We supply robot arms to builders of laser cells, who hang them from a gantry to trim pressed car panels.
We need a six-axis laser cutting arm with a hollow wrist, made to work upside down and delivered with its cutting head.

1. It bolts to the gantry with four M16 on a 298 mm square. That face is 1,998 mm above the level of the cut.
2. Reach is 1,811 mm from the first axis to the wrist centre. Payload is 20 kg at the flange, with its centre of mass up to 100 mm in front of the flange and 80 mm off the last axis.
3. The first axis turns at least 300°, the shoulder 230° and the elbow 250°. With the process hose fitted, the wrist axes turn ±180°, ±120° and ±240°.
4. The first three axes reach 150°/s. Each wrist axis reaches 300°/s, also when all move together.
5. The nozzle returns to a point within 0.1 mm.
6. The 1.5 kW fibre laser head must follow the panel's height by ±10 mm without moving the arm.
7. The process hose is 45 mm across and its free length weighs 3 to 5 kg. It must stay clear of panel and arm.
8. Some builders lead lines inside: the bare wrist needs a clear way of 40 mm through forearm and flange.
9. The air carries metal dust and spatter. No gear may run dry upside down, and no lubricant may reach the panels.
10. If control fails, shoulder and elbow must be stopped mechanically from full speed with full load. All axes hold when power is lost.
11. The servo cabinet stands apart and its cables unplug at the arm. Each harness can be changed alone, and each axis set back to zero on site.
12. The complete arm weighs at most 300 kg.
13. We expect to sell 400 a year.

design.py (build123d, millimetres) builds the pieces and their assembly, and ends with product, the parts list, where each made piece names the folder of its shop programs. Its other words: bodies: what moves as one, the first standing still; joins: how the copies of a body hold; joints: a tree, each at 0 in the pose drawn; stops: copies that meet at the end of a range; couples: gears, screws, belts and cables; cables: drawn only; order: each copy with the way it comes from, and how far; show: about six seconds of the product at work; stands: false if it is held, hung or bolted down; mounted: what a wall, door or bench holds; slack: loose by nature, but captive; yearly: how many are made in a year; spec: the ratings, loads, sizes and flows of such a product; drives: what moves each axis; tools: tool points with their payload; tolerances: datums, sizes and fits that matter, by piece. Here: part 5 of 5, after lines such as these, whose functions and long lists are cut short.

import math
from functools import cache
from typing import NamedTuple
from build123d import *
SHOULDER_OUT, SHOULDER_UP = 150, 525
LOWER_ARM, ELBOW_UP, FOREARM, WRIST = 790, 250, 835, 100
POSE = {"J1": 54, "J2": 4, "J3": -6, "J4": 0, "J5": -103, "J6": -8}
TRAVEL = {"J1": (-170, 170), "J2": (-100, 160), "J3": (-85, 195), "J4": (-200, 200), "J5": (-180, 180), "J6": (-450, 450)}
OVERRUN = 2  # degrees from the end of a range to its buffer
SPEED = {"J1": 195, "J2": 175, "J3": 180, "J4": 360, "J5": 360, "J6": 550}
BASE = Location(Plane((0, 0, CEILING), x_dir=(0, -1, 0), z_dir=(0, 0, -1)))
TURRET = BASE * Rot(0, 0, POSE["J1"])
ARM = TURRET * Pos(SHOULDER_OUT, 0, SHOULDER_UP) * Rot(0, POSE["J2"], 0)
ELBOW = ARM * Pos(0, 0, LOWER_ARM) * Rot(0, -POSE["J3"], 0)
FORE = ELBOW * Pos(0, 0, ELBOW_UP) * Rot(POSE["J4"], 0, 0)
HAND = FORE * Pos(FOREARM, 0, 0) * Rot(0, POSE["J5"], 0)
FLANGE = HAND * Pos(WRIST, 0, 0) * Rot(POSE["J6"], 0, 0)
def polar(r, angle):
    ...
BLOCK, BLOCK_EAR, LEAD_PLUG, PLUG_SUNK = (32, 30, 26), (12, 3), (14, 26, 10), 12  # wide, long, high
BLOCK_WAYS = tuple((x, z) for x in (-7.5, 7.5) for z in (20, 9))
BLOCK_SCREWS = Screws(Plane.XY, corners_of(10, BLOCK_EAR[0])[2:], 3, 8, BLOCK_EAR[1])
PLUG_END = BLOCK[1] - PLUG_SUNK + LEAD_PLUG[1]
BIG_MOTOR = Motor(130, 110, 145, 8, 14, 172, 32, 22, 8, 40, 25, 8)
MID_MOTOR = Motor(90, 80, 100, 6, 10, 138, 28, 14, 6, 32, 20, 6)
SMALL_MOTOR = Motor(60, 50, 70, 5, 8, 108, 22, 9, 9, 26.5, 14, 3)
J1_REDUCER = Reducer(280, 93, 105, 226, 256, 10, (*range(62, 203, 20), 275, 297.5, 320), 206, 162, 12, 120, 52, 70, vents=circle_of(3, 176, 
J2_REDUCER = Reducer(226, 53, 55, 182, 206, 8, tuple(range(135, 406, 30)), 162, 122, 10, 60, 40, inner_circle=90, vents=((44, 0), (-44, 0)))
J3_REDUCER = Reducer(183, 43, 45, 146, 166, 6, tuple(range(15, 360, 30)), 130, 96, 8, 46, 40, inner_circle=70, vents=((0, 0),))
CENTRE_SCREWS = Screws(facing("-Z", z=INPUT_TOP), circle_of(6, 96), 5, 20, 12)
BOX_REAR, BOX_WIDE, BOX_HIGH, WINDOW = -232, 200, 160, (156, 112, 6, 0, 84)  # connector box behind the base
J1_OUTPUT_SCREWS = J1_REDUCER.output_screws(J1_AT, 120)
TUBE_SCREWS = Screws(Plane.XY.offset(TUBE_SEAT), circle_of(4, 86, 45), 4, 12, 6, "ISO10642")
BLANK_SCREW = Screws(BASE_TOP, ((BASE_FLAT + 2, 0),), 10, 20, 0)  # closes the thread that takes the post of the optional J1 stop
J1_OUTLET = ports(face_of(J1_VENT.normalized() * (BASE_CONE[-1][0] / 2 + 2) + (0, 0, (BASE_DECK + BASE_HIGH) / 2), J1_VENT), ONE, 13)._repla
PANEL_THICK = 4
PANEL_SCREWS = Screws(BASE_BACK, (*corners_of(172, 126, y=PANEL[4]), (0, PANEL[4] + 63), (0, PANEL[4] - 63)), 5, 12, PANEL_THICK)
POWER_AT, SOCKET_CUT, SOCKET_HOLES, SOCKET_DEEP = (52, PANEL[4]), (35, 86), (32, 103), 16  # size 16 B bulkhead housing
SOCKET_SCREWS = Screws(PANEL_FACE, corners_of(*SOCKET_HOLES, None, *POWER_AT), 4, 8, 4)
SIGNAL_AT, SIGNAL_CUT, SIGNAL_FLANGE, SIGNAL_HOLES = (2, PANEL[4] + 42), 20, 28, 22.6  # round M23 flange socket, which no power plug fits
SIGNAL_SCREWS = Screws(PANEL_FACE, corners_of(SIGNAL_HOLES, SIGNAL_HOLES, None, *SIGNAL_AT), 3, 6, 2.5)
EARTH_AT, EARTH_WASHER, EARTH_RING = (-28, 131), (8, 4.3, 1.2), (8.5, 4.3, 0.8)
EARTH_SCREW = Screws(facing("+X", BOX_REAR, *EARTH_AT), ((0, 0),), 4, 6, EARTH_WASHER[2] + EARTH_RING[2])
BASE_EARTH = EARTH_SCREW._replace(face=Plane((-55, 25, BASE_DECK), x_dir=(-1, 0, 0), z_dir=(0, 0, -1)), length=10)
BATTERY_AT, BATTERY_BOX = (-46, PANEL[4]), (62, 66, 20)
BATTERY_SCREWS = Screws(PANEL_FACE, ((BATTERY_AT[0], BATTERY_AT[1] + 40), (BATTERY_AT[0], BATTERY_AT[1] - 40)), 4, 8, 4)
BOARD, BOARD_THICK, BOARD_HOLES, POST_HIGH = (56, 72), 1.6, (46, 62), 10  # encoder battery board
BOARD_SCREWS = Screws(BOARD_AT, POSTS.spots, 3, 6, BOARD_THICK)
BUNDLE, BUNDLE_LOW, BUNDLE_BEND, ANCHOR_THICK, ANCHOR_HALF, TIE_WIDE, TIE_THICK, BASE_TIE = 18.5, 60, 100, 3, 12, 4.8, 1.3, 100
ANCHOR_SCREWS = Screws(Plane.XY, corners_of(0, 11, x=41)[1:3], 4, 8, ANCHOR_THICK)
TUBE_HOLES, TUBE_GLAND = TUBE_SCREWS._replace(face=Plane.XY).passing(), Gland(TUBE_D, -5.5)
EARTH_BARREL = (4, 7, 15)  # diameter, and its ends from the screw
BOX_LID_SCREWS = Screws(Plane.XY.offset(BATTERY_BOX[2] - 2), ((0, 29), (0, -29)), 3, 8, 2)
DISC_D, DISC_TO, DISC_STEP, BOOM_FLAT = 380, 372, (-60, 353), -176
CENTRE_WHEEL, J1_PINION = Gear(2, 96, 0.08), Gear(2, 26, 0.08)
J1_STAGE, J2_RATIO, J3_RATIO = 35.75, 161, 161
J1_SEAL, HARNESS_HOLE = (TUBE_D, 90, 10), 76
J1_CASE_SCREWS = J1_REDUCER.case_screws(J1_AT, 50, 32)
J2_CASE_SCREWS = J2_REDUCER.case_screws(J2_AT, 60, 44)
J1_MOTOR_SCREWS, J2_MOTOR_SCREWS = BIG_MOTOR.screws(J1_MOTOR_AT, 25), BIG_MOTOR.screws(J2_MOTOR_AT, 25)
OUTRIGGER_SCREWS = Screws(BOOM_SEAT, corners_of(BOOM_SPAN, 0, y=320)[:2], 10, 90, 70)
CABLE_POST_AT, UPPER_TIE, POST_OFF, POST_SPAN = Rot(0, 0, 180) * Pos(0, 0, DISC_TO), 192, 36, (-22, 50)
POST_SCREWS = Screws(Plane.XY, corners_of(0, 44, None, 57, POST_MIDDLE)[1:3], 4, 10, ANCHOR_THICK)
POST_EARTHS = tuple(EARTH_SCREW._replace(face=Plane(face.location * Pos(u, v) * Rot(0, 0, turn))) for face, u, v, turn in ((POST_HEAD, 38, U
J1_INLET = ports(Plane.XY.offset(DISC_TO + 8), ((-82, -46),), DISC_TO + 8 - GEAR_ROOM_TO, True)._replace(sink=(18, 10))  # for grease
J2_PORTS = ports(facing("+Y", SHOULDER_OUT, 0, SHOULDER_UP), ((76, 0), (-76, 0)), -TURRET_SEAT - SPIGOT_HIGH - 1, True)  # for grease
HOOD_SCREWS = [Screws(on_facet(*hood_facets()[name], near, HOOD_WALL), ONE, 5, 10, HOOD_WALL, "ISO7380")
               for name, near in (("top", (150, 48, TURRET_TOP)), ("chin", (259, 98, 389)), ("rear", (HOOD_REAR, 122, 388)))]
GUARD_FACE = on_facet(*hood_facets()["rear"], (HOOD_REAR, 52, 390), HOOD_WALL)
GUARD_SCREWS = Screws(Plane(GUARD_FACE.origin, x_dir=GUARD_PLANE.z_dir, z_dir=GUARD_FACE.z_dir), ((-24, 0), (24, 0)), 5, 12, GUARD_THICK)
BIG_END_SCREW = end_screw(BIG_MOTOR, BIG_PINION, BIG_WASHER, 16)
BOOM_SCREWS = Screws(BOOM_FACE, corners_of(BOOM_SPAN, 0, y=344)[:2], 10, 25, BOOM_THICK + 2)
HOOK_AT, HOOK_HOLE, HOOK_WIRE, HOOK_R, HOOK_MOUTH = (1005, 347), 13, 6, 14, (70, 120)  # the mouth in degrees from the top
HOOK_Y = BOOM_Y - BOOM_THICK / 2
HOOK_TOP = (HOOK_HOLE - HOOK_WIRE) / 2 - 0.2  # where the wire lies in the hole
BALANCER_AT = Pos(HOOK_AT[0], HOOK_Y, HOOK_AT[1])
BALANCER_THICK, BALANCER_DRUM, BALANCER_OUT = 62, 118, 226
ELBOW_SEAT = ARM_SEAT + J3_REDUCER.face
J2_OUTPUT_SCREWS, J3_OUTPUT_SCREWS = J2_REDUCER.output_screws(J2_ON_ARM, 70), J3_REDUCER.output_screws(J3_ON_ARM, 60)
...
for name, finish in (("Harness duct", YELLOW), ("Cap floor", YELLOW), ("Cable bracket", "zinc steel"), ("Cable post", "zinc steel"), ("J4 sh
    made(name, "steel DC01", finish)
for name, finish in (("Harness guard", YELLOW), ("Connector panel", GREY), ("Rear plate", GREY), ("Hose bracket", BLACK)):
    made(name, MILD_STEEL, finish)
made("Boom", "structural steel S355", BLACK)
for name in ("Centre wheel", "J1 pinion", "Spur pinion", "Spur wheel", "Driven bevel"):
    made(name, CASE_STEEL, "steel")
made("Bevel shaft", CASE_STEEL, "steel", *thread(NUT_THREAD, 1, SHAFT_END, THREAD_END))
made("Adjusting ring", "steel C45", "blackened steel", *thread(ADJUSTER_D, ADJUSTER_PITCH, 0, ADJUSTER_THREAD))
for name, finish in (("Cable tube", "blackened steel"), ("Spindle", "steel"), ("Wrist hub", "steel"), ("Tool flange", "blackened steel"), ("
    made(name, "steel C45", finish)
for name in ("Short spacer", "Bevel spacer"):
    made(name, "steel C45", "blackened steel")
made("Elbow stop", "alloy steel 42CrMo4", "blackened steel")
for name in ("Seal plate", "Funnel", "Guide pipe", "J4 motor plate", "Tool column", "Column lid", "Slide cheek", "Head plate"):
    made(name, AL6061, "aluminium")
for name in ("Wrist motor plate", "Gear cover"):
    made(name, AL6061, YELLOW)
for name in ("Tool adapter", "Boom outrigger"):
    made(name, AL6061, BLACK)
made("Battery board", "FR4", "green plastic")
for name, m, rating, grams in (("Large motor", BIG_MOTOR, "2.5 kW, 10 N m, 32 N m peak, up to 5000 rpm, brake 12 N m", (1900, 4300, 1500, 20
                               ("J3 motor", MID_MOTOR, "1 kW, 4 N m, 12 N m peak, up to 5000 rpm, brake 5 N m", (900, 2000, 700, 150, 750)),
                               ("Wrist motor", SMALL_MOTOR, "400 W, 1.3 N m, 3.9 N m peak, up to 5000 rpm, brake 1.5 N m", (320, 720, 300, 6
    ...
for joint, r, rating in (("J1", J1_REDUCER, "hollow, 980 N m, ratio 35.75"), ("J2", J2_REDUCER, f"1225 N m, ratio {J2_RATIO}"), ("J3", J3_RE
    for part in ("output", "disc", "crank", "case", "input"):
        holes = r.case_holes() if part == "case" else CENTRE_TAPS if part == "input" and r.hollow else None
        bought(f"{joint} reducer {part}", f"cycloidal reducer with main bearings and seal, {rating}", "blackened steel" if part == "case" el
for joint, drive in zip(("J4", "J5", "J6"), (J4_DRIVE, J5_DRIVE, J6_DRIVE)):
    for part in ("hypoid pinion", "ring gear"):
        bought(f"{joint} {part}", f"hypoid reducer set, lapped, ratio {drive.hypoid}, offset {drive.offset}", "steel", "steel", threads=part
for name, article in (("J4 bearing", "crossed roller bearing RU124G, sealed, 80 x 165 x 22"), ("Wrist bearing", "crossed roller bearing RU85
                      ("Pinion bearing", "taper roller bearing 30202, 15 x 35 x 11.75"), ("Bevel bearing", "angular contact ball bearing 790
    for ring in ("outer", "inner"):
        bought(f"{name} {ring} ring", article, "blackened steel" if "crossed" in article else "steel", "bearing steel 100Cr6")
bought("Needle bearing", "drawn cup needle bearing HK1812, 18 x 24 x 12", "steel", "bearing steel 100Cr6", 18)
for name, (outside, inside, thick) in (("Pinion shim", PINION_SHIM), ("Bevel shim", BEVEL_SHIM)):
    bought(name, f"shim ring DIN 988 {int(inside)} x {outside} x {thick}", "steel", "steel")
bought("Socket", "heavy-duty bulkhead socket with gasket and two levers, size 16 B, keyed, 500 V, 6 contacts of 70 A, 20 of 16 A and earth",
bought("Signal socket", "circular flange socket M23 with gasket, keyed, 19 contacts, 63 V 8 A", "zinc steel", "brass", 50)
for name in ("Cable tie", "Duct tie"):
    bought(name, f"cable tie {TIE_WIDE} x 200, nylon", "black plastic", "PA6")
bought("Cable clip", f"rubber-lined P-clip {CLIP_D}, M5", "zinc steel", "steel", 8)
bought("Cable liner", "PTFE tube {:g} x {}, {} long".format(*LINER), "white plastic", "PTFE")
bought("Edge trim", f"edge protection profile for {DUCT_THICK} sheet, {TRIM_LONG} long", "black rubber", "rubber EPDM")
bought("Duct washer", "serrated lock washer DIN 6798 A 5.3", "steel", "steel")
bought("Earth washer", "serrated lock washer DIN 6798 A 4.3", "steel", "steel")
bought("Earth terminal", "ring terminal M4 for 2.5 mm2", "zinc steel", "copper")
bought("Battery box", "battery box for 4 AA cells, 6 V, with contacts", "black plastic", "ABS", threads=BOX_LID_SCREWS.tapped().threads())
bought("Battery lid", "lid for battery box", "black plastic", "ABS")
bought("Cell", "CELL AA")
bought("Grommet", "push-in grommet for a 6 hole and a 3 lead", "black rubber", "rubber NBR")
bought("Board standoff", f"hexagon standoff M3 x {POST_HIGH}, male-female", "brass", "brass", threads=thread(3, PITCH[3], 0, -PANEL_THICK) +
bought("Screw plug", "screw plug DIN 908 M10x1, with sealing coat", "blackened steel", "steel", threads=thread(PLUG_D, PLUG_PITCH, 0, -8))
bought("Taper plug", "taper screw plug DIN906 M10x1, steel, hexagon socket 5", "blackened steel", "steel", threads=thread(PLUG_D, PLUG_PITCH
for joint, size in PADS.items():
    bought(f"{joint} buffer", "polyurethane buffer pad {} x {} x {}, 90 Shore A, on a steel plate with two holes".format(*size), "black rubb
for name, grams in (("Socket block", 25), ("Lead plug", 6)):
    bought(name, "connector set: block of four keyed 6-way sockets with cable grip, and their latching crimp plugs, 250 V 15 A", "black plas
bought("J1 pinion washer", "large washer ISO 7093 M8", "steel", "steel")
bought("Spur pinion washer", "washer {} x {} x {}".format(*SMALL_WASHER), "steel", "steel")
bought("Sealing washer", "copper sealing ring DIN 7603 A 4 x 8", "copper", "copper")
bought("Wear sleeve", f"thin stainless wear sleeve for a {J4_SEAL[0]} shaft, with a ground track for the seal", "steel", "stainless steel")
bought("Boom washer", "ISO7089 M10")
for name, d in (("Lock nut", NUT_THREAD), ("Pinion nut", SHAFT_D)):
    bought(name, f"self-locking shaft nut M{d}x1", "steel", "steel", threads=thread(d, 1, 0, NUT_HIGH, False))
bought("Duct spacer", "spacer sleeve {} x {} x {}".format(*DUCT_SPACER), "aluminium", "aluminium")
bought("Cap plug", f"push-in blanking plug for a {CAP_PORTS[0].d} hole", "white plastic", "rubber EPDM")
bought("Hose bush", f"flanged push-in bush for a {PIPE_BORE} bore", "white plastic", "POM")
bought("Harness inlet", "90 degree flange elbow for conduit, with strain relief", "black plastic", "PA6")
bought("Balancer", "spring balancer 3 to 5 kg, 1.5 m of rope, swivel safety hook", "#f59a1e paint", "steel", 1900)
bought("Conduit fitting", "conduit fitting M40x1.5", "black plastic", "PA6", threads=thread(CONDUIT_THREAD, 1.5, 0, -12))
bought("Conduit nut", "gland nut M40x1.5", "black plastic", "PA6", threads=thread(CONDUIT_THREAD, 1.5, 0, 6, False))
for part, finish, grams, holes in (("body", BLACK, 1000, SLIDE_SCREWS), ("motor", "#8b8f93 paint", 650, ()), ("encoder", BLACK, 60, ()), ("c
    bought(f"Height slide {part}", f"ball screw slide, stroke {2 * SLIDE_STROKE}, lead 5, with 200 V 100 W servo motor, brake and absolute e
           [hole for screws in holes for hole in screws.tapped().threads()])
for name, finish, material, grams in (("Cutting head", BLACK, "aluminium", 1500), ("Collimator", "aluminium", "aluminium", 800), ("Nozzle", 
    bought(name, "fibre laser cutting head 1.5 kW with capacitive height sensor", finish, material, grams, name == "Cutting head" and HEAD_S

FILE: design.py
def hypoid_shaft(k, body):
    """A pinion with its bearings and spur wheel, put into its casting."""
    shaft, place = f"J{k + 4} shaft", SHAFTS_AT[k]
    return [put(pressed(on(body, "Needle bearing"), "Forearm nose-1" if k else "Elbow casing-1"), place, "-Z", 220),
            *group(shaft, [
                put(on(shaft, f"J{k + 4} hypoid pinion")),
                put(on(shaft, "Pinion shim"), place, "-Z", 70),
                *(put(rings("Pinion bearing", body, shaft), place, "-Z", 70) for _ in range(2)),
                put(on(shaft, "Short spacer"), place, "-Z", 50),
                key(shaft, "Wheel key", SHAFT_D, SHAFT_KEY, place)], place, "-Z", 220),
            put(on(body, "Adjusting ring"), place, "-Z", 50),
            put(on(shaft, "Spur wheel"), place, "-Z", 30),
            put(on(shaft, "Pinion nut"), place, "-Z", 20)]


def tie(body, bracket, name="Cable tie", count=1):
    """The ties that hold a harness to a bracket."""
    copies = on(body, name, count)
    joins.extend([copy, bracket, "tie"] for copy in copies)
    return {"put": copies, "in_place": "tied"}


def earth(body, name, screws, frame):
    return [put(on(body, "Earth washer"), frame, screws.face, 10), put(on(body, "Earth terminal"), frame, screws.face, 10), screw(body, name, screws, frame)]

def connect(body, block):
    return [put(on(body, "Socket block") + on(body, "Lead plug", len(BLOCK_WAYS)), block, "+Z", 40), screw(body, "Socket block screw", BLOCK_SCREWS, block)]


def buffers(lug):
    return [step for screws in lug.screws() for step in (put(on("arm", f"{lug.joint} buffer"), ARM, screws.face, 20), screw("arm", "Buffer screw", screws, ARM, 40))]


def wrist_motor(k, body):
    rotor, place, (frame, drive) = f"J{k + 4} rotor", SMALL_ROTORS_AT[k], WRIST_DRIVES[k]
    return [*group(f"J{k + 4} motor", [
        put(motor("Wrist motor", body, rotor)),
        o_ring(body, "Wrist motor O-ring", SMALL_MOTOR.ring, place),
        key(rotor, "Wrist motor key", SMALL_MOTOR.shaft, SMALL_MOTOR.key, place),
        put(on(rotor, "Spur pinion"), place, "+Z", 30),
        put(on(rotor, "Spur pinion washer"), place, "+Z", 10),
        screw(rotor, "Spur pinion screw with thread lock", SMALL_END_SCREW, place)], place, "-Z", 50),
        screw(body, "Wrist motor screw", drive.screws, frame, 130)]


def fill_base():
    return [
        put(on("base", "Base")),
        *group("cable tube", [put(on("base", "Cable tube")), o_ring("base", "Cable tube O-ring", TUBE_GLAND.ring, BASE, "-Z", 15)], BASE, "+Z", 40),
        screw("base", "Cable tube screw", TUBE_SCREWS, BASE),
        screw("base", "Blanking screw", BLANK_SCREW, BASE),
        put(on("base", "Taper plug"), BASE, J1_OUTLET.plane, 20),
        *group("panel", [
            put(on("base", "Connector panel")),
            put(on("base", "Socket"), BASE, "-X", 30),
            screw("base", "Socket screw", SOCKET_SCREWS, BASE),
            put(on("base", "Signal socket"), BASE, "-X", 30),
            screw("base", "Signal socket screw", SIGNAL_SCREWS, BASE),
            *earth("base", "Earth screw", EARTH_SCREW, BASE),
            put(pressed(on("base", "Grommet"), "Connector panel-1"), BASE, "+X", 15),
            put(on("base", "Board standoff", 4), BASE, "+X", 15),
            put(on("base", "Battery board"), BASE, "+X", 20),
            screw("base", "Board screw", BOARD_SCREWS, BASE),
            put(on("base", "Cable bracket"), BASE, "+X", 30),
            screw("base", "Cable bracket screw", ANCHOR_SCREWS, BRACKET_ON_PANEL),
            tie("base", "Cable bracket-1"),
            put(on("base", "Battery box"), BASE, "-X", 40),
            screw("base", "Battery box screw", BATTERY_SCREWS, BASE),
            *(put(on("base", "Cell"), BASE, "-X", 30) for _ in range(4)),
            put(on("base", "Battery lid"), BASE, "-X", 20),
            screw("base", "Battery lid screw", BOX_LID_SCREWS, BATTERY_BOX_AT)], BASE, "-X", 130),
        screw("base", "Panel screw", PANEL_SCREWS, BASE),
        *earth("base", "Base earth screw", BASE_EARTH, BASE)]


def build_j1():
    return [
        o_ring("base", "J1 output O-ring", J1_REDUCER.output_ring, BASE, "+Z", 180),
        put(reducer("J1", "turret", "base", "J1 wheel"), BASE, "+Z", 190),
        screw("base", "J1 output screw", J1_OUTPUT_SCREWS, BASE),
        put(on("J1 wheel", "Centre wheel"), BASE, "+Z", 60),
        screw("J1 wheel", "Centre wheel screw", CENTRE_SCREWS, J1_WHEEL_AT),
        o_ring("turret", "J1 case O-ring", J1_REDUCER.case_ring, BASE, "+Z", 80),
        *group("turret", [put(on("turret", "Turret")), seal("turret", "J1 seal", J1_SEAL, "Turret-1", TURRET, "-Z")], BASE, "+Z", 90),
        screw("turret", "J1 case screw", J1_CASE_SCREWS, TURRET),
        *group("J1 motor", [
            put(motor("Large motor", "turret", "J1 rotor")),
            o_ring("turret", "Large motor O-ring", BIG_MOTOR.ring, J1_ROTOR_AT, "+Z", 50),
            key("J1 rotor", "Large motor key", BIG_MOTOR.shaft, BIG_MOTOR.key, J1_ROTOR_AT),
            put(on("J1 rotor", "J1 pinion"), J1_ROTOR_AT, "+Z", 45),
            put(on("J1 rotor", "J1 pinion washer"), J1_ROTOR_AT, "+Z", 20),
            screw("J1 rotor", "J1 pinion screw with thread lock", BIG_END_SCREW, J1_ROTOR_AT)], BASE, "+Z", 340),
        screw("turret", "J1 motor screw", J1_MOTOR_SCREWS, TURRET),
        plug("turret", J1_INLET, TURRET),
        put(on("turret", "Cable post"), TURRET, "+Z", 30),
        screw("turret", "Cable post screw", POST_SCREWS, POST_ON_TURRET),
        tie("turret", "Cable post-1"),
        *(step for screws in POST_EARTHS for step in earth("turret", "Earth screw", screws, POST_ON_TURRET)),
        *(step for block in BLOCKS_AT[:2] for step in connect("turret", block))]


def build_j2():
    return [
        *group("lower arm", [
            put(on("arm", "Lower arm")),
            *(step for lug in LUGS for step in buffers(lug)),
            pin("arm", "J2 output dowel", J2_DOWELS, "Lower arm-1", ARM),
            pin("arm", "J3 output dowel", J3_DOWELS, "Lower arm-1", ARM),
            o_ring("arm", "J2 output O-ring", J2_REDUCER.output_ring, ARM, "+Y"),
            put(reducer("J2", "turret", "arm", "J2 rotor"), ARM, "+Y", 70),
            screw("arm", "J2 output screw", J2_OUTPUT_SCREWS, ARM),
            o_ring("turret", "J2 case O-ring", J2_REDUCER.case_ring, ARM, "+Y", 60),
            o_ring("arm", "J3 output O-ring", J3_REDUCER.output_ring, ARM, "+Y"),
            put(reducer("J3", "elbow", "arm", "J3 rotor"), ARM, "+Y", 70),
            screw("arm", "J3 output screw", J3_OUTPUT_SCREWS, ARM),
            o_ring("elbow", "J3 case O-ring", J3_REDUCER.case_ring, ARM, "+Y", 80)], ARM, "-Y", 250),
        screw("turret", "J2 case screw", J2_CASE_SCREWS, TURRET),
        plug("turret", J2_PORTS, TURRET),
        *group("J2 motor", [
            put(motor("Large motor", "turret", "J2 rotor")),
            o_ring("turret", "Large motor O-ring", BIG_MOTOR.ring, BIG_MOTORS_AT[1], "+Z", 50),
            key("J2 rotor", "Large motor key", BIG_MOTOR.shaft, BIG_MOTOR.key, BIG_MOTORS_AT[1])], TURRET, "+Y", 250),
        screw("turret", "J2 motor screw", J2_MOTOR_SCREWS, TURRET),
        *(plug("arm", holes, ARM) for holes in ARM_PORTS)]


def build_j3():
    return [
        *group("elbow", [put(on("elbow", "Elbow casing")), put(pressed(on("elbow", "Elbow stop"), "Elbow casing-1"), ELBOW, "-Y", 70)], ELBOW, "+Y", 200),
        screw("elbow", "J3 case screw", J3_CASE_SCREWS, ELBOW),
        plug("elbow", J3_PORTS, ELBOW),
        *group("J3 motor", [
            put(motor("J3 motor", "elbow", "J3 rotor")),
            o_ring("elbow", "J3 motor O-ring", MID_MOTOR.ring, ELBOW, "-Y", 40),
            key("J3 rotor", "J3 motor key", MID_MOTOR.shaft, MID_MOTOR.key, ELBOW * J3_MOTOR_AT)], ELBOW, "+Y", 150),
        screw("elbow", "J3 motor screw", J3_MOTOR_SCREWS, ELBOW)]


def build_j4():
    return [
        put(rings("J4 bearing", "elbow", "forearm"), ELBOW, "-X", 330),
        screw("elbow", "J4 bearing screw", J4_OUTER_SCREWS, ELBOW),
        seal("elbow", "J4 front seal", J4_SEAL, "Elbow casing-1", ELBOW, "+X"),
        *group("forearm", [
            put(on("forearm", "Forearm")),
            put(pressed(on("forearm", "Wear sleeve"), "Forearm-1"), FORE, "-X", 35),
            o_ring("forearm", "Spigot O-ring", FORE_GLAND.ring, FORE, "-X", 15)], ELBOW, "+X", 60),
        *group("spindle", [
            put(on("forearm", "Spindle")),
            o_ring("forearm", "Spigot O-ring", SPINDLE_GLAND.ring, FORE, "+X", 15),
            put(on("forearm", "Cable liner"), FORE, "+X", 90)], ELBOW, "-X", 380),
        put(on("forearm", "J4 shim"), ELBOW, "-X", 300),
        put(on("forearm", "J4 ring gear"), ELBOW, "-X", 300),
        screw("forearm", "Spindle screw", J4_INNER_SCREWS, FORE),
        *hypoid_shaft(0, "elbow"),
        pin("elbow", "J4 plate dowel", J4_PLATE_DOWELS, "Elbow casing-1", ELBOW),
        put(on("elbow", "J4 motor plate"), ELBOW, "-Z", 170),
        screw("elbow", "J4 plate screw", J4_PLATE_SCREWS, ELBOW),
        *wrist_motor(0, "elbow"),
        *group("seal plate", [
            put(on("elbow", "Seal plate")),
            seal("elbow", "J4 rear seal", SPINDLE_SEAL, "Seal plate-1", ELBOW, "+X"),
            o_ring("elbow", "Seal plate O-ring", SEAL_PLATE_GLAND.ring, ELBOW, "+X")], ELBOW, "-X", 250),
        put(on("elbow", "Sealing washer", len(SEAL_PLATE_SCREWS.spots)), ELBOW, "-X", 50),
        screw("elbow", "Seal plate screw", SEAL_PLATE_SCREWS, ELBOW),
        *connect("elbow", BLOCKS_AT[2]),
        *group("guide pipe", [
            put(on("elbow", "Funnel")),
            put(pressed(on("elbow", "Guide pipe"), "Funnel-1"), ELBOW, "+X", 30),
            put(on("elbow", "Rear plate"), ELBOW, "-X", 20),
            screw("elbow", "Funnel screw", FUNNEL_SCREWS, ELBOW)], ELBOW, "-X", 430),
        screw("elbow", "Rear plate screw", REAR_SCREWS, ELBOW),
        plug("elbow", J4_PORT, ELBOW),
        plug("elbow", J4_INLET, ELBOW)]


def build_wrist():
    return [
        *group("wrist unit", [
            put(on("forearm", "Forearm nose")),
            put(rings("Wrist bearing", "forearm", "wrist"), FORE, "-Y", 70),
            screw("forearm", "J5 bearing screw", J5_OUTER_SCREWS, FORE),
            seal("forearm", "J5 seal", WRIST_SEAL, "Forearm nose-1", FORE, "+Y", "TC"),
            *group("hub", [
                put(on("wrist", "Wrist hub")),
                put(rings("Bevel bearing", "wrist", "bevel shaft"), HAND, "+Y", 20),
                *group("bevel shaft", [put(on("bevel shaft", "Bevel shaft")), put(on("bevel shaft", "Bevel shim"), HAND, "-Y", 70)], HAND, "+Y", 70),
                put(on("bevel shaft", "Bevel spacer"), HAND, "-Y", 60),
                put(rings("Bevel bearing", "wrist", "bevel shaft"), HAND, "-Y", 40),
                pin("wrist", "Wrist dowel", HAND_DOWELS, "Wrist hub-1", HAND * HUB_AT)], HAND, "+Y", 100),
            put(on("wrist", "Wrist shim"), HAND, "-Y", 60),
            put(on("wrist", "J5 ring gear"), HAND, "-Y", 60),
            screw("wrist", "J5 ring screw", J5_INNER_SCREWS, HAND * HUB_AT),
            put(on("bevel shaft", "Bevel shim"), HAND, "-Y", 60),
            put(on("bevel shaft", "J6 ring gear"), HAND, "-Y", 60),
            put(on("bevel shaft", "Lock nut"), HAND, "-Y", 40),
            put(on("wrist", "Wrist housing"), HAND, "+Y", 50),
            screw("wrist", "Wrist housing screw", HAND_SCREWS, HAND * HUB_AT),
            seal("wrist", "J6 seal", SLEEVE_SEAL, "Wrist housing-1", HAND, "+X", "type G, slim,"),
            *group("flange", [
                put(on("flange", "Tool flange")),
                put(pressed(on("flange", "Hose bush"), "Tool flange-1"), FLANGE, "-X", 30),
                put(rings("Wrist bearing", "wrist", "flange"), FLANGE, "-X", 80),
                put(on("flange", "Wrist shim"), FLANGE, "-X", 60),
                put(on("flange", "Driven bevel"), FLANGE, "-X", 60),
                screw("flange", "Flange screw", COLLAR_SCREWS, FLANGE * TOOL_AT)], HAND, "+X", 80),
            *group("seal cover", [put(on("wrist", "Seal cover")), seal("wrist", "Flange seal", WRIST_SEAL, "Seal cover-1", HAND, "-X", "TC")], HAND, "+X", 30),
            screw("wrist", "J6 bearing screw", J6_OUTER_SCREWS, HAND),
            *hypoid_shaft(1, "forearm"),
            *hypoid_shaft(2, "forearm"),
            *group("gear cover", [put(on("forearm", "Gear cover")), o_ring("forearm", "Gear cover O-ring", LID_GLAND.ring, FORE, "+Y", 15)], FORE, "-Y", 20),
            screw("forearm", "Gear cover screw", LID_SCREWS, FORE),
            plug("forearm", LID_PORT, FORE),
            plug("forearm", LID_DRAIN, FORE),
            plug("wrist", HAND_PORT, HAND),
            *(put(on("forearm", "Taper plug"), FORE, holes.plane, 20) for holes in SPUR_INLETS),
            pin("forearm", "Nose dowel", NOSE_DOWELS, "Forearm nose-1", FORE),
            put(on("forearm", "Wrist motor plate"), FORE, "-X", 30),
            screw("forearm", "Wrist plate screw", WRIST_PLATE_SCREWS, FORE),
            *wrist_motor(1, "forearm"),
            *wrist_motor(2, "forearm")], FORE, "+X", 170),
        screw("forearm", "Inner nose screw", NOSE_INNER_SCREWS, FORE),
        screw("forearm", "Outer nose screw", NOSE_OUTER_SCREWS, FORE)]


def close_covers():
    return [
        put(on("forearm", "Cable clip"), FORE, "-Y", 100),
        screw("forearm", "Cable clip screw", CLIP_SCREW, FORE),
        put(on("forearm", "Forearm cover"), FORE, "-Y", 50),
        screw("forearm", "Forearm cover screw", COVER_SCREWS, FORE),
        put(on("elbow", "Harness inlet"), ELBOW, "-Y", 40),
        screw("elbow", "Inlet screw", INLET_SCREWS, ELBOW),
        put(on("elbow", "Cap floor"), ELBOW, "+Y", 220),
        screw("elbow", "Cap floor screw", FLOOR_SCREWS, ELBOW),
        put(on("elbow", "Elbow cap"), ELBOW, "-Z", 180),
        *(screw("elbow", "Elbow cap screw", screws, ELBOW) for screws in CAP_SCREWS),
        *(put(pressed(on("elbow", "Cap plug"), "Elbow cap-1"), ELBOW, port.plane, 15) for port in CAP_PORTS),
        *earth("arm", "Arm earth screw", ARM_EARTH, ARM),
        put(on("arm", "Duct spacer", 4), ARM, "-Y", 20),
        *group("duct", [
            put(on("arm", "Harness duct")),
            *(put(pressed(on("arm", "Edge trim"), "Harness duct-1"), ARM * place, "+Z", 15) for place in TRIMS_AT),
            tie("arm", "Harness duct-1", "Duct tie", len(DUCT_TIES))], ARM, "-Y", 40),
        put(on("arm", "Duct washer", 4), ARM, "-Y", 10),
        screw("arm", "Duct screw", DUCT_SCREWS, ARM),
        put(on("turret", "Motor hood"), TURRET, "+Y", 230),
        *(screw("turret", "Hood screw", screws, TURRET) for screws in HOOD_SCREWS),
        put(on("turret", "Harness guard"), TURRET, GUARD_FACE, 100),
        screw("turret", "Guard screw", GUARD_SCREWS, TURRET)]


def fit_tooling():
    return [
        put(on("turret", "Boom outrigger"), TURRET, "-Y", 40),
        screw("turret", "Outrigger screw", OUTRIGGER_SCREWS, TURRET, 60),
        put(on("turret", "Boom"), TURRET, "-Y", 80),
        put(on("turret", "Boom washer", 2), TURRET, "-Y", 50),
        screw("turret", "Boom screw", BOOM_SCREWS, TURRET),
        {**put(on("balancer", "Balancer"), TURRET, "+Z", 50), "turn": {"at": point(TURRET * BALANCER_AT, z=HOOK_TOP + HOOK_R), "axis": toward(TURRET, "+X"), "angle": -sum(HOOK_MOUTH) / 2}},
        pin("flange", "Tool dowel", TOOL_DOWEL, "Tool flange-1", FLANGE * TOOL_AT),
        put(on("flange", "Tool adapter"), FLANGE, "+X", 20),
        screw("flange", "Adapter screw", TOOL_SCREWS, FLANGE * TOOL_AT),
        pin("flange", "Column dowel", COLUMN_DOWELS, "Tool adapter-1", FLANGE * TOOL_AT),
        put(on("flange", "Tool column"), FLANGE, "+X", 20),
        screw("flange", "Column screw", COLUMN_SCREWS, FLANGE * TOOL_AT),
        put(on("flange", "Column lid"), FLANGE, "-Z", 40),
        screw("flange", "Column lid screw", COLUMN_LID_SCREWS, FLANGE),
        put(on("flange", "Hose bracket"), FLANGE, "-Z", 40),
        screw("flange", "Bracket screw", BRACKET_SCREWS, FLANGE),
        put(on("flange", "Conduit fitting"), FLANGE, "-X", 25),
        put(on("flange", "Conduit nut"), FLANGE, "+X", 20),
        *group("slide", [
            put(on("flange", "Slide cheek")),
            *(pin("flange", "Slide dowel", dowels, "Slide cheek-1", FLANGE) for dowels in (CHEEK_DOWELS, SLIDE_DOWELS)),
            put([copy for part in ("body", "motor", "encoder") for copy in on("flange", f"Height slide {part}")] + on("carriage", "Height slide carriage"), FLANGE, "-Y", 20),
            screw("flange", "Cheek screw", SLIDE_SCREWS[1], FLANGE)], FLANGE, "+Y", 120),
        screw("flange", "Cheek screw", CHEEK_SCREWS[1], FLANGE),
        put(on("flange", "Slide cheek"), FLANGE, "-Y", 20),
        *(screw("flange", "Cheek screw", screws[0], FLANGE) for screws in (SLIDE_SCREWS, CHEEK_SCREWS)),
        *group("cutting head", [
            put(on("carriage", "Head plate")),
            *(pin("carriage", "Slide dowel", dowels, "Head plate-1", FLANGE) for dowels in (HEAD_DOWELS, CARRIAGE_DOWELS)),
            put(on("carriage", "Cutting head") + on("carriage", "Collimator") + on("carriage", "Nozzle"), FLANGE, BEAM_SIDE(0), 20),
            screw("carriage", "Head screw", HEAD_SCREWS, FLANGE)], FLANGE, BEAM_SIDE(0), 20),
        screw("carriage", "Carriage screw", CARRIAGE_SCREWS, FLANGE)]


def hinge(name, parent, child, frame, way="+Z"):
    limits = {"range": [end - POSE[name] for end in TRAVEL[name]]} if name in TRAVEL else {}
    return {"name": name, "type": "hinge", "on": parent, "moves": child, "at": point(frame), "axis": toward(frame, way), **limits}


def servo(joint, motor_name, copy, rated, peak):
    return {"joint": joint, "by": [f"{motor_name} stator-{copy}", f"{motor_name} rotor-{copy}"], "rated": rated, "peak": peak, "speed": SPEED[joint], "brake": True}


def geared(follows, drive, ratio, follower, driver, unit=False):
    return {"follows": follows, "drive": drive, "ratio": ratio, "between": [follower, driver], **({"unit": True} if unit else {})}


# All gear rooms are filled with grease, each through an inlet until it comes from an outlet, so that no gear runs dry with the arm hung upside down:
# J1 from the turret through the reducer to the base, J2 and J3 from the motor's side to the lower arm, J4 to J6 from their spur pairs to the ring gears, and the bevels from the gear cover.
# Screws whose threads open into a gear room go in with thread sealant; the others, and the adjusting rings, with thread lock. The flat joints of the motor plates,
order = fill_base() + build_j1() + build_j2() + build_j3() + build_j4() + build_wrist() + close_covers() + fit_tooling()

FRAMES = {"base": BASE, "turret": TURRET, "arm": ARM, "elbow": ELBOW, "forearm": FORE, "flange": FLANGE, "carriage": FLANGE, "balancer": TURRET}


def at(body, *points):
    return [(body, (FRAMES[body] * Pos(p)).position) for p in points]


def heading(body, way):
    return Vector(toward(FRAMES[body], way))


def bent(radius, corners):
    """Straight runs between corners, with a bend at each."""
    ways = [(b - a).normalized() for (_, a), (_, b) in zip(corners, corners[1:])]
    route = [(*corners[0], ways[0])]
    for (body, p), into, out in zip(corners[1:], ways, ways[1:]):
        reach = radius * math.tan(math.radians(into.get_angle(out)) / 2)
        route += [(body, p - into * reach, into), (body, p + out * reach, out)] if reach > 0.5 else [(body, p, out)]
    return route + [(*corners[-1], ways[-1])]


def hung(first, stops, last):
    """A smooth line through points."""
    legs = [b - a for (_, a), (_, b) in zip(stops, stops[1:])]
    ways = [(a / a.length ** 2 + b / b.length ** 2).normalized() for a, b in zip(legs, legs[1:])]
    return [(*stop, way) for stop, way in zip(stops, [first, *ways, last])]


def strand(route, radius, angle, twist=0):
    """One line of a bundle, beside the route of its middle."""
    side, line = Vector(0, 0, 1), []
    for k, (body, p, way) in enumerate(route):
        side = (side - way * side.dot(way)).normalized()
        u, v = polar(radius, angle + twist * k)
        line.append((body, p + side * u + way.cross(side) * v, way))
    return line


def wound(route, radius):
    """A band round a route, with one turn to six of its points."""
    stops = [stop[:2] for stop in strand(route, radius, 0, 60)]
    return hung((stops[1][1] - stops[0][1]).normalized(), stops, (stops[-1][1] - stops[-2][1]).normalized())


def in_steps(route, step):
    line = Edge.make_spline([p for _, p, _ in route], [way for *_, way in route])
    count = round(line.length / step)
    return [(route[0][0], line @ (k / count), line % (k / count)) for k in range(count + 1)]


def cable(d, finish, route):
    return {"d": d, "finish": finish, "through": [[body, [round(c, 2) for c in p], [round(c, 4) for c in way]] for body, p, way in route]}


INLET_Y = ELBOW_SEAT - 17
(WAY_X, WAY_Z), WAY_Y = HARNESS_IN, -HARNESS_UP.spots[0][1]
POWER_Y, SIGNAL_Y, SIGNAL_Z, SOCKET_BACK, BOARD_TOP = POWER_AT[0], SIGNAL_AT[0], -SIGNAL_AT[1], SOCKET_DEEP - PANEL_THICK, POST_HIGH + BOARD_THICK
HEAVY, EARTH = 12, 6  # diameter of the J1 and J2 power cables; the place of the lower arm's earth lead, after the six axes
POWER_PINS = ((-9, -34), (7, -9), (7, -18), (7, -27), (7, -36), (-9, -20), (0, 0))  # J1, J3 to J6, J2 and earth, from the socket's middle
SHOULDER_LOOP = hung(heading("turret", (-1, -0.7, 0)), at("turret", (-95, -14, 410), (-142, -98, 398), (-108, -184, 378), (10, -238, 408)) + at("arm", (-40, -254, -26), (2, -259, 80), (0, DUCT_MIDDLE, DUCT_FROM - 2)), heading("arm", "+Z"))
ELBOW_LOOP = hung(heading("arm", (-0.5, 0, 1)), at("arm", (-2, DUCT_MIDDLE, DUCT_TO + 4), (-62, -238, 782)) + at("elbow", (-100, -212, 48), (-68, -178, 104), (0, -146, 124), (78, -128, 116), (156, -122, 108)), heading("elbow", "+X"))
INLET_TURN = hung(heading("elbow", "+X"), at("elbow", (156, -122, 108), (178, (INLET_Y - 122) / 2, 118), (152, INLET_Y, WAY_Z)), heading("elbow", "-X"))[1:]
INLET_TURN += bent(22, at("elbow", (140, INLET_Y, WAY_Z), (WAY_X + 2, INLET_Y, WAY_Z), (WAY_X + 2, -20, WAY_Z)))[1:]
ARM_HARNESS = SHOULDER_LOOP + bent(0, at("arm", (0, DUCT_MIDDLE, 300), (0, DUCT_MIDDLE, DUCT_TO - 40))) + ELBOW_LOOP + INLET_TURN


def behind_panel(*points):
    return at("base", *((BOX_REAR + far, y, z) for far, y, z in points))


def through_base(k, signal):
    """From a pin of the power or the signal socket past the lower tie, up the cable tube and past the upper one; the thin cables lie round the two heavy ones."""
    u, z = (SIGNAL_Y + polar(5, -60 * k)[1], SIGNAL_Z + polar(5, -60 * k)[0]) if signal else (POWER_Y + POWER_PINS[k][0], WINDOW[4] + POWER_PINS[k][1])
    x, y = polar(HEAVY / 2 + 0.2, 36 * k) if k in (0, 5) and not signal else polar(BUNDLE - 3, 60 * k + 60 + 30 * signal)
    low = at("base", (BOX_REAR + SOCKET_BACK, u, z), *((along, y, BUNDLE_LOW - x) for along in (BOX_REAR + BASE_TIE, -BUNDLE_BEND)))
    up = at("base", (x, y, BUNDLE_LOW + BUNDLE_BEND)) + at("turret", (x, y, DISC_TO + UPPER_TIE), (x, y, DISC_TO + UPPER_TIE + TIE_WIDE))
    return [(*stop, heading("base", "+X")) for stop in low] + [(*stop, heading("base", "+Z")) for stop in up]


def on_block(body, block, way, far):
    """A point in line with one way of a socket block."""
    x, z = BLOCK_WAYS[way]
    return body, (block * Pos(x, far, z)).position


def on_terminal(body, frame, screws):
    """The end of an earth terminal's barrel."""
    return body, (frame * screws.face.location * Pos(EARTH_BARREL[2], 0, EARTH_WASHER[2] + EARTH_BARREL[0] / 2)).position


def over_the_post(route, end, rise):
    """On from the upper tie, in an arch that comes down on a plug or terminal."""
    body, start, up = route[-1]
    across = end[1] - start - up * (end[1] - start).dot(up)
    top = start + up * (rise + across.length / 2)
    return route + bent(across.length / 2 - 0.5, [(body, start), (body, top), (body, top + across), end])[1:]


def socket_on_post(k, signal, far):
    return on_block("turret", BLOCKS_AT[(k - 1) // 2], 2 * ((k - 1) % 2) + signal, far)


def to_post(k, signal):
    return over_the_post(through_base(k, signal), socket_on_post(k, signal, PLUG_END), 20 - 6 * signal)


def up_the_arm(k, signal):
    return [(*socket_on_post(k, signal, far), heading("turret", "-Z")) for far in (0, -BLOCK_EAR[0])] + strand(ARM_HARNESS, 6.5, 90 * k + 45 * signal)


def onward(route, radius, corners):
    """A route carried on through more corners."""
    body, p, way = route[-1]
    return route + bent(radius, [(body, p), (body, p + way * (corners[0][1] - p).dot(way)), *corners[1:]])[1:]


def motor_pin(body, place, m, signal):
    """The back of a motor's encoder or of its plug for power and brake, and a point behind it."""
    x, y, z = (0, 0, -m.body - m.encoder) if signal else m.socket
    return [(body, (place * Pos(x, y, z - far)).position) for far in (0.3 * m.square, 0)]


def to_j1(signal):
    pin = motor_pin("turret", BIG_MOTORS_AT[0], BIG_MOTOR, signal)
    return onward(through_base(0, signal), 25 if signal else 3 * HEAVY, at("turret", (0, 0, 624 if signal else 620)) + pin)


def to_j2(signal):
    side = (SHOULDER_OUT - 34, BIG_MOTOR.body + 16, SHOULDER_UP) if signal else (SHOULDER_OUT - 19.5, BIG_MOTOR.body + 8, SHOULDER_UP + BIG_MOTOR.socket[1])
    return onward(through_base(5, signal), 25 if signal else 3 * HEAVY, at("turret", (0, 0, 610 if signal else 618), (60 + 8 * signal, *side[1:]), side))


def in_the_cap(k, signal, *corners):
    x, y = WAY_X + (5 if k == 2 else -5), WAY_Y + (5 if signal else -4)
    return onward(up_the_arm(k, signal), 18 - 6 * signal, at("elbow", (0, y, 0), (x, y, NECK_LOW + 15), (x, y, 30), *corners))

def to_j3(signal):
    side = (23.5, ELBOW_LEFT + MID_MOTOR.body + 16, 0) if signal else (13.5, ELBOW_LEFT + MID_MOTOR.body + 5, MID_MOTOR.socket[1])
    return in_the_cap(1, signal, (54, 108, side[2] - 4), (54, *side[1:]), side)


def to_j4(signal):
    x, y = J4_DRIVE.motor
    side = (x - 15, y, -65) if signal else (x - 9, y + SMALL_MOTOR.socket[1], -57.5)
    return in_the_cap(2, signal, (108, *side[1:]), side)


def to_seal_plate(k, signal):
    """A lead of J5 or J6, up the casing's way to its plug behind the rear plate."""
    y = WAY_Y + 8 * k - 4
    route = onward(up_the_arm(3 + k, signal), 15, at("elbow", (0, y, 0), (WAY_X - 2 + 7 * signal, y, 160)))
    return route + [(*on_block("elbow", BLOCKS_AT[2], 2 * k + signal, PLUG_END), heading("elbow", "+Z"))]


def to_wrist(k, signal):
    """From the socket block between guide pipe and spindle, a quarter of a turn round, through the bulkhead, and in a loop that pays out as J4 turns."""
    gap, start = (PIPE_D + SPINDLE_BORE) / 4, 58 + 28 * k + 14 * signal
    y, z = polar(gap, start)
    route = [(*on_block("elbow", BLOCKS_AT[2], 2 * k + signal, far), heading("elbow", "+Z")) for far in (0, -BLOCK_EAR[0] / 2)]
    route += bent(15, at("elbow", (106 + 4 * signal, 40, ELBOW_UP + 63 + 9 * k), (106, y, ELBOW_UP + 63 + 9 * k), (106, y, ELBOW_UP + z), (128, y, ELBOW_UP + z)))
    turn = [(x, *polar(gap, start + swing)) for x, swing in ((150, 10), (170, 32), (190, 58), (210, 82), (230, 98), (252, 102))]
    y, z, bow = -54 - 16 * k - 8 * signal, turn[-1][2], -46 if k else 46
    route += hung(heading("elbow", "+X"), [route[-1][:2]] + at("forearm", *turn, (BULKHEAD[1], y, z)), heading("forearm", "+X"))[1:]
    body, end = motor_pin("forearm", SMALL_MOTORS_AT[1 + k], SMALL_MOTOR, signal)[1]
    across, level = (BAY_FLOOR - CLIP_THICK - CLIP_D / 2 + polar(3.3, 90 * k + 180 * signal + 45)[0], polar(3.3, 90 * k + 180 * signal + 45)[1])
    route += bent(16, at("forearm", (BULKHEAD[1], y, z), (338, y, z), (338, y, bow), (376, y, bow), (376, across, level), (CLIP_X + CLIP_WIDE / 2, across, level)))[1:]
    return route + [(body, end, heading("forearm", "+X"))]


def to_arm():
    """The lower arm's earth lead, in the middle of the shoulder loop and of the first two ties."""
    ends = at("arm", (0, DUCT_MIDDLE, DUCT_TIES[1] + TIE_WIDE)) + [on_terminal("arm", ARM, ARM_EARTH)]
    return [(*on_terminal("turret", POST_ON_TURRET, POST_EARTHS[1]), heading("turret", "-Z")), *SHOULDER_LOOP, *((*end, heading("arm", "+Z")) for end in ends)]


def to_base():
    """The base's own earth lead."""
    end = on_terminal("base", BASE, BASE_EARTH)
    y, z = POWER_Y + 9, WINDOW[4] + 30
    return bent(9, behind_panel((SOCKET_BACK, y, z), (134, y, z)) + [("base", end[1] + heading("base", "-X") * 28), end])


HOSE_CLAMP = (HOOK_AT[0], HOOK_Y, 695)
HOSE_TO_FORK = at("base", (-100, -430, 0), (-100, -335, 125), (-90, -262, 232)) + at("turret", (-252, 70, 330), (-143, 248, 385), (60, 285, 400), (268, 272, 435), (405, 258, 580), (448, 250, 850), (500, 170, 1050), (657, -40, 1002), (760, -170, 801), (892, -270, 688),
                                                                                                 HOSE_CLAMP, (1102, -285, 834), (1122, -255, 1006), (1110, -225, 1112))
HOSE_DOWN = heading("base", (0, 0.6, 0.8))
HOSE = hung(HOSE_DOWN, HOSE_TO_FORK + at("turret", (1135, -180, 1230)) + at("forearm", (934, -92, -46)) + at("flange", (-40, -10, -116), (BRACKET_AT - 34, 0, CONDUIT_AT)), heading("flange", "+X"))
FEED = hung(HOSE_DOWN, at("base", (-100, -448, 22), (-100, -364, 150), (-88, -288, 260)) + HOSE_TO_FORK[3:4], HOSE[3][2])  # fibre and water join the hose at the turret
UP_THE_BEAM = heading("flange", along_beam())
BRANCH = hung(HOSE[len(HOSE_TO_FORK) - 2][2], HOSE_TO_FORK[-2:-1] + at("turret", (1092, -240, 1132), (1057, -240, 1250), (1067, -232, 1344), (1141, -220, 1401), (1228, -185, 1437), (1288, -130, 1476), (1320, -85, 1522))
              + at("flange", (50, -8, -268)), heading("flange", (1, 0.2, -0.35)))
WRAP_PITCH, HOSE_TIES = 24, HOSE[len(HOSE_TO_FORK) - 4:][:3]  # the first tie hangs the hose on the rope


def to_head(angle, *ends):
    """A line that runs in the hose and its branch, and on to the head."""
    route = strand(FEED + HOSE[len(FEED):len(HOSE_TO_FORK) - 2] + BRANCH, 6, angle)
    stops = at("carriage", *(BEAM.from_local_coords(p) for p in ends))
    return route + hung(route[-1][2], [route[-1][:2]] + stops, -UP_THE_BEAM)[1:]


def past_fitting(angle, body, *points):
    """A line that leaves the hose's fitting, and goes in a loop to a plug on the tool's -Y side."""
    route = strand(HOSE + bent(0, at("flange", (BRACKET_AT, 0, CONDUIT_AT), (BRACKET_AT + 14, 0, CONDUIT_AT))), 9, angle)
    return route + hung(route[-1][2], [route[-1][:2]] + at("flange", *points[:-1]) + at(body, BEAM.from_local_coords(points[-1])), heading("flange", "+Y"))[1:]


# Supply: the controller's cabinet is left out; its six servo amplifiers, brake outputs and stop circuit for the arm reach the two sockets in the base.
#   Power socket: 200 V three-phase from the amplifiers. J1 and J2 take 14 A (44 A peak) on the 70 A contacts and 2.5 mm2 cores;
#     J3 5 A (15 A), J4 to J6 2.6 A (8 A), and the six brakes, 90 V and 0.3 A each with one return, take 19 of the 16 A contacts.
#   Earth runs from the power socket to each motor, and to screws of its own on the panel, in the base casting, on the cable post and on the lower arm,
#     each on a masked spot under a serrated washer. The zinc-plated bracket and post, and the cable tube, sit on bare seats; serrated washers bond the duct.
#   Signal socket: 5 V, 0.3 A and a serial pair for each encoder. The battery board keeps the encoders' count on 6 V, 1 mA while the cabinet is off; cells are changed with it on.
#   Each motor has a cable for power, brake and earth (12, 6 and 5 across), and one for its encoder (4 across). Their keyed plugs are drawn as one with the motor
#   Height slide: a seventh amplifier in the cabinet gives 200 V, 1 A (3 A peak), and its brake output 24 V, 0.3 A, on one cable with earth (7 across);
#     a second (5 across) brings its encoder 5 V, 0.3 A, the backup voltage and a serial pair. Both run in the hose.
#   The stop circuit opens the contactor ahead of all seven amplifiers and drops all seven brakes, and shuts the laser off.
#   The cutting cell also feeds the hose with the fibre, water in and out, cutting gas and the height sensor (24 V, 0.1 A), whose signal leads the slide's amplifier.
# There are three harnesses, each crimped and tested on the bench and changed by itself. Each is fed outward from its sockets, one plug after the other.
#   Base harness: from the panel through the 60 mm tube to the J1 and J2 motors and the cable post.
#   Arm harness: from the post along the outside of the arm, and through the casing's 30 mm ways to the J3 and J4 motors and the seal plate; its plugs are 18 across at most.
#   Wrist harness: from the seal plate to the J5 and J6 motors, through the 70 mm liner while the guide pipe is out.
cables = [
    *(cable(4 if signal else d, "black rubber", way(signal)) for d, way in ((HEAVY, to_j1), (HEAVY, to_j2), (6, to_j3), (5, to_j4)) for signal in (0, 1)),
    *(cable(4 if signal else 6 if k == 1 else 5, "black rubber", to_post(k, signal)) for k in range(1, 5) for signal in (0, 1)),
    *(cable(4 if signal else 5, "black rubber", way(k, signal)) for way in (to_seal_plate, to_wrist) for k in (0, 1) for signal in (0, 1)),
    cable(3, "red plastic", bent(9, behind_panel(*((far, BATTERY_AT[0], WINDOW[4] - low) for far, low in ((-PANEL_THICK - 4, 22), (6.5, 22), (6.5, 43), (38, 43), (38, 22), (BOARD_TOP, 22)))))),
    cable(4, "grey plastic", bent(12, behind_panel(*((far, BATTERY_AT[0] + 18, WINDOW[4]) for far in (BOARD_TOP, 42)), *((far, SIGNAL_Y, SIGNAL_Z) for far in (42, SOCKET_BACK))))),
    cable(3, "green plastic", bent(9, behind_panel((3.3, EARTH_AT[0] + EARTH_BARREL[2], EARTH_AT[1]), (3.3, 5, EARTH_AT[1]), (34, 30, EARTH_AT[1]), (34, POWER_Y, 122), (SOCKET_BACK, POWER_Y, 122)))),
    *(cable(3, "green plastic", route) for route in (to_base(), over_the_post(through_base(EARTH, 0), on_terminal("turret", POST_ON_TURRET, POST_EARTHS[0]), 16), to_arm())),
    cable(48, "#a5a3a6 fabric", SHOULDER_LOOP),
    cable(58, "#a5a3a6 fabric", ELBOW_LOOP),
    cable(45, "#1e1f1f fabric", HOSE),
    cable(26, "black plastic", FEED),
    cable(22, "black plastic", BRANCH),
    cable(7, "black plastic", wound(in_steps(BRANCH[1:-1], WRAP_PITCH / 6), 10.5)),  # the spiral wrap; its band is drawn round
    *(cable(3, "white plastic", wound([stop] * 7, 23)) for stop in HOSE_TIES),
    cable(2.5, "steel", bent(0, at("balancer", (*HOSE_CLAMP[:2], HOOK_AT[1] + BALANCER_OUT)) + at("turret", (*HOSE_CLAMP[:2], HOSE_CLAMP[2] - 22)))),
    cable(8, "yellow plastic", to_head(0, (FIBRE_END, 0, 0))),
    *(cable(6, "blue plastic", to_head(120 * k, (440, y / 2, up / 2 + 14), (370, 0.8 * y, up), (COLLIMATOR[1], y, up), (along, y, up))) for k, (along, y, up) in zip((1, -1), WATER_INLETS)),
    cable(4, "black rubber", to_head(180, (468, 20, 8), (442, 12, -44), (405, 4, -62), (340, 0, SENSOR_SOCKET[2]), SENSOR_SOCKET)),
    cable(7, "black rubber", past_fitting(0, "flange", (128, -36, -84), (146, -76, -84), (MOTOR_PLUGS[0][0], MOTOR_PLUG_Y, SLIDE_MOTOR[1]))),
    cable(5, "black rubber", past_fitting(120, "flange", (120, -36, -104), (130, -70, -112), (MOTOR_PLUGS[1][0], MOTOR_PLUG_Y, SLIDE_MOTOR[1]))),
    cable(8, "black rubber", past_fitting(240, "carriage", (140, -20, -76), (178, -58, -58), (206, -62, -4), (268, -62, -6), (312, -72, -50), GAS_INLET))]

# One round of trimming a domed body panel: J1 to J6 and the height slide at each corner of the cut.
CUT = ((0, -11, -14, 4, 12, -1, 10), (-13, -2, -10, 22, -7, -55, -8), (-39, 18, 20, 35, -25, -91, 8), (-72, 1, -7, 20, -7, -54, -8),
       (-101, -10, -14, 0, 8, -36, 10), (-65, -45, -25, -35, 55, 32, 0), (-11, -22, -29, -15, -7, 78, -8), (0, 0, 0, 0, 0, 0, 0))

product = {
    "name": "Inverted six-axis laser cutting robot arm",
    "yearly": 400,
    "pieces": pieces,
    "bodies": bodies,
    "joins": joins,
    "joints": [
        hinge("J1", "base", "turret", TURRET),
        hinge("J2", "turret", "arm", ARM, "+Y"),
        hinge("J3", "arm", "elbow", ELBOW, "-Y"),
        hinge("J4", "elbow", "forearm", FORE, "+X"),
        hinge("J5", "forearm", "wrist", HAND, "+Y"),
        hinge("J6", "wrist", "flange", FLANGE, "+X"),
        {"name": "height", "type": "slide", "on": "flange", "moves": "carriage", "at": point(FLANGE * BEAM.location, CARRIAGE[0], 0, 75), "axis": toward(FLANGE, along_beam()), "range": [-SLIDE_STROKE, SLIDE_STROKE]},
        {"name": "balancer", "type": "ball", "on": "turret", "moves": "balancer", "at": point(TURRET * BALANCER_AT, z=HOOK_TOP), "axis": toward(TURRET), "slack": True},
        hinge("J1 wheel", "turret", "J1 wheel", TURRET),
        hinge("J1 rotor", "turret", "J1 rotor", J1_ROTOR_AT, "-Z"),
        hinge("J2 rotor", "turret", "J2 rotor", ARM, "+Y"),
        hinge("J3 rotor", "elbow", "J3 rotor", ELBOW, "-Y"),
        hinge("bevel shaft", "wrist", "bevel shaft", HAND, "+Y"),
        *(hinge(f"J{k + 4} {part}", "forearm" if k else "elbow", f"J{k + 4} {part}", places[k]) for part, places in (("shaft", SHAFTS_AT), ("rotor", SMALL_ROTORS_AT)) for k in range(3))],
    "stops": [{"joint": "height", "at": k * SLIDE_STROKE, "between": ["Height slide carriage-1", "Height slide body-1"]} for k in (-1, 1)]
    + [{"joint": joint, "at": TRAVEL[joint][k] + (2 * k - 1) * OVERRUN - POSE[joint], "between": [f"{joint} buffer-{copy}", stop]}
       for joint, stop, copies in (("J2", "Turret-1", (2, 1)), ("J3", "Elbow stop-1", (1, 2))) for k, copy in enumerate(copies)],
    "couples": [
        geared("J1 wheel", "J1", J1_STAGE, "J1 reducer input-1", "J1 reducer output-1", True),
        geared("J1 rotor", "J1 wheel", -CENTRE_WHEEL.teeth / J1_PINION.teeth, "J1 pinion-1", "Centre wheel-1"),
        geared("J2 rotor", "J2", J2_RATIO, "J2 reducer input-1", "J2 reducer output-1", True),
        geared("J3 rotor", "J3", -J3_RATIO, "J3 reducer input-1", "J3 reducer output-1", True),
        geared("bevel shaft", "J6", 1, "Bevel shaft-1", "Driven bevel-1"),
        *(geared(f"J{k + 4} shaft", ("J4", "J5", "bevel shaft")[k], drive.hypoid, f"J{k + 4} hypoid pinion-1", f"J{k + 4} ring gear-1", True) for k, (_, drive) in enumerate(WRIST_DRIVES)),
        *(geared(f"J{k + 4} rotor", f"J{k + 4} shaft", -SHAFT_GEAR.teeth / MOTOR_GEAR.teeth, f"Spur pinion-{k + 1}", f"Spur wheel-{k + 1}") for k in range(3))],
    "drives": [
        servo("J1", "Large motor", 1, 980, 2450), servo("J2", "Large motor", 2, 1225, 3060), servo("J3", "J3 motor", 1, 545, 1500),
        servo("J4", "Wrist motor", 1, 62, 185), servo("J5", "Wrist motor", 2, 62, 185), {**servo("J6", "Wrist motor", 3, 44, 130), "with": "J5"},
        {"joint": "height", "by": ["Height slide motor-1", "Height slide carriage-1"], "rated": 340, "peak": 1000, "speed": 250, "brake": True}],
    "tools": [{"on": "Tool flange-1", "at": point(FLANGE), "payload_kg": 20}],  # the rating at the flange, of which the cutting tool takes its share
    "cables": cables,
    "order": order,
    "show": [{"move": {**dict(zip(POSE, angles)), "height": height}, "seconds": 0.8} for *angles, height in CUT],
    "spec": {"grams": 268000, "watts": 1000},  # 250 kg of arm, and an estimate for boom, balancer and cutting tool
    "tolerances": {name: {"features": [{"at": point(Rot(0, 0, 90 * k), DOG_FROM + 3, side * wide / 2, z), "place": place} for k in range(4) for side in (1, -1)]}  # the dogs are ground
                   for name, wide, z, place in (("Wrist hub", DOG_WIDE, HUB_LONG - 2, 0.015), ("J5 ring gear", DOG_WIDE - DOG_PLAY, J5_RING_WEB / 2, 0.01))},
    "stands": False,
    "mounted": ["Base-1"]}
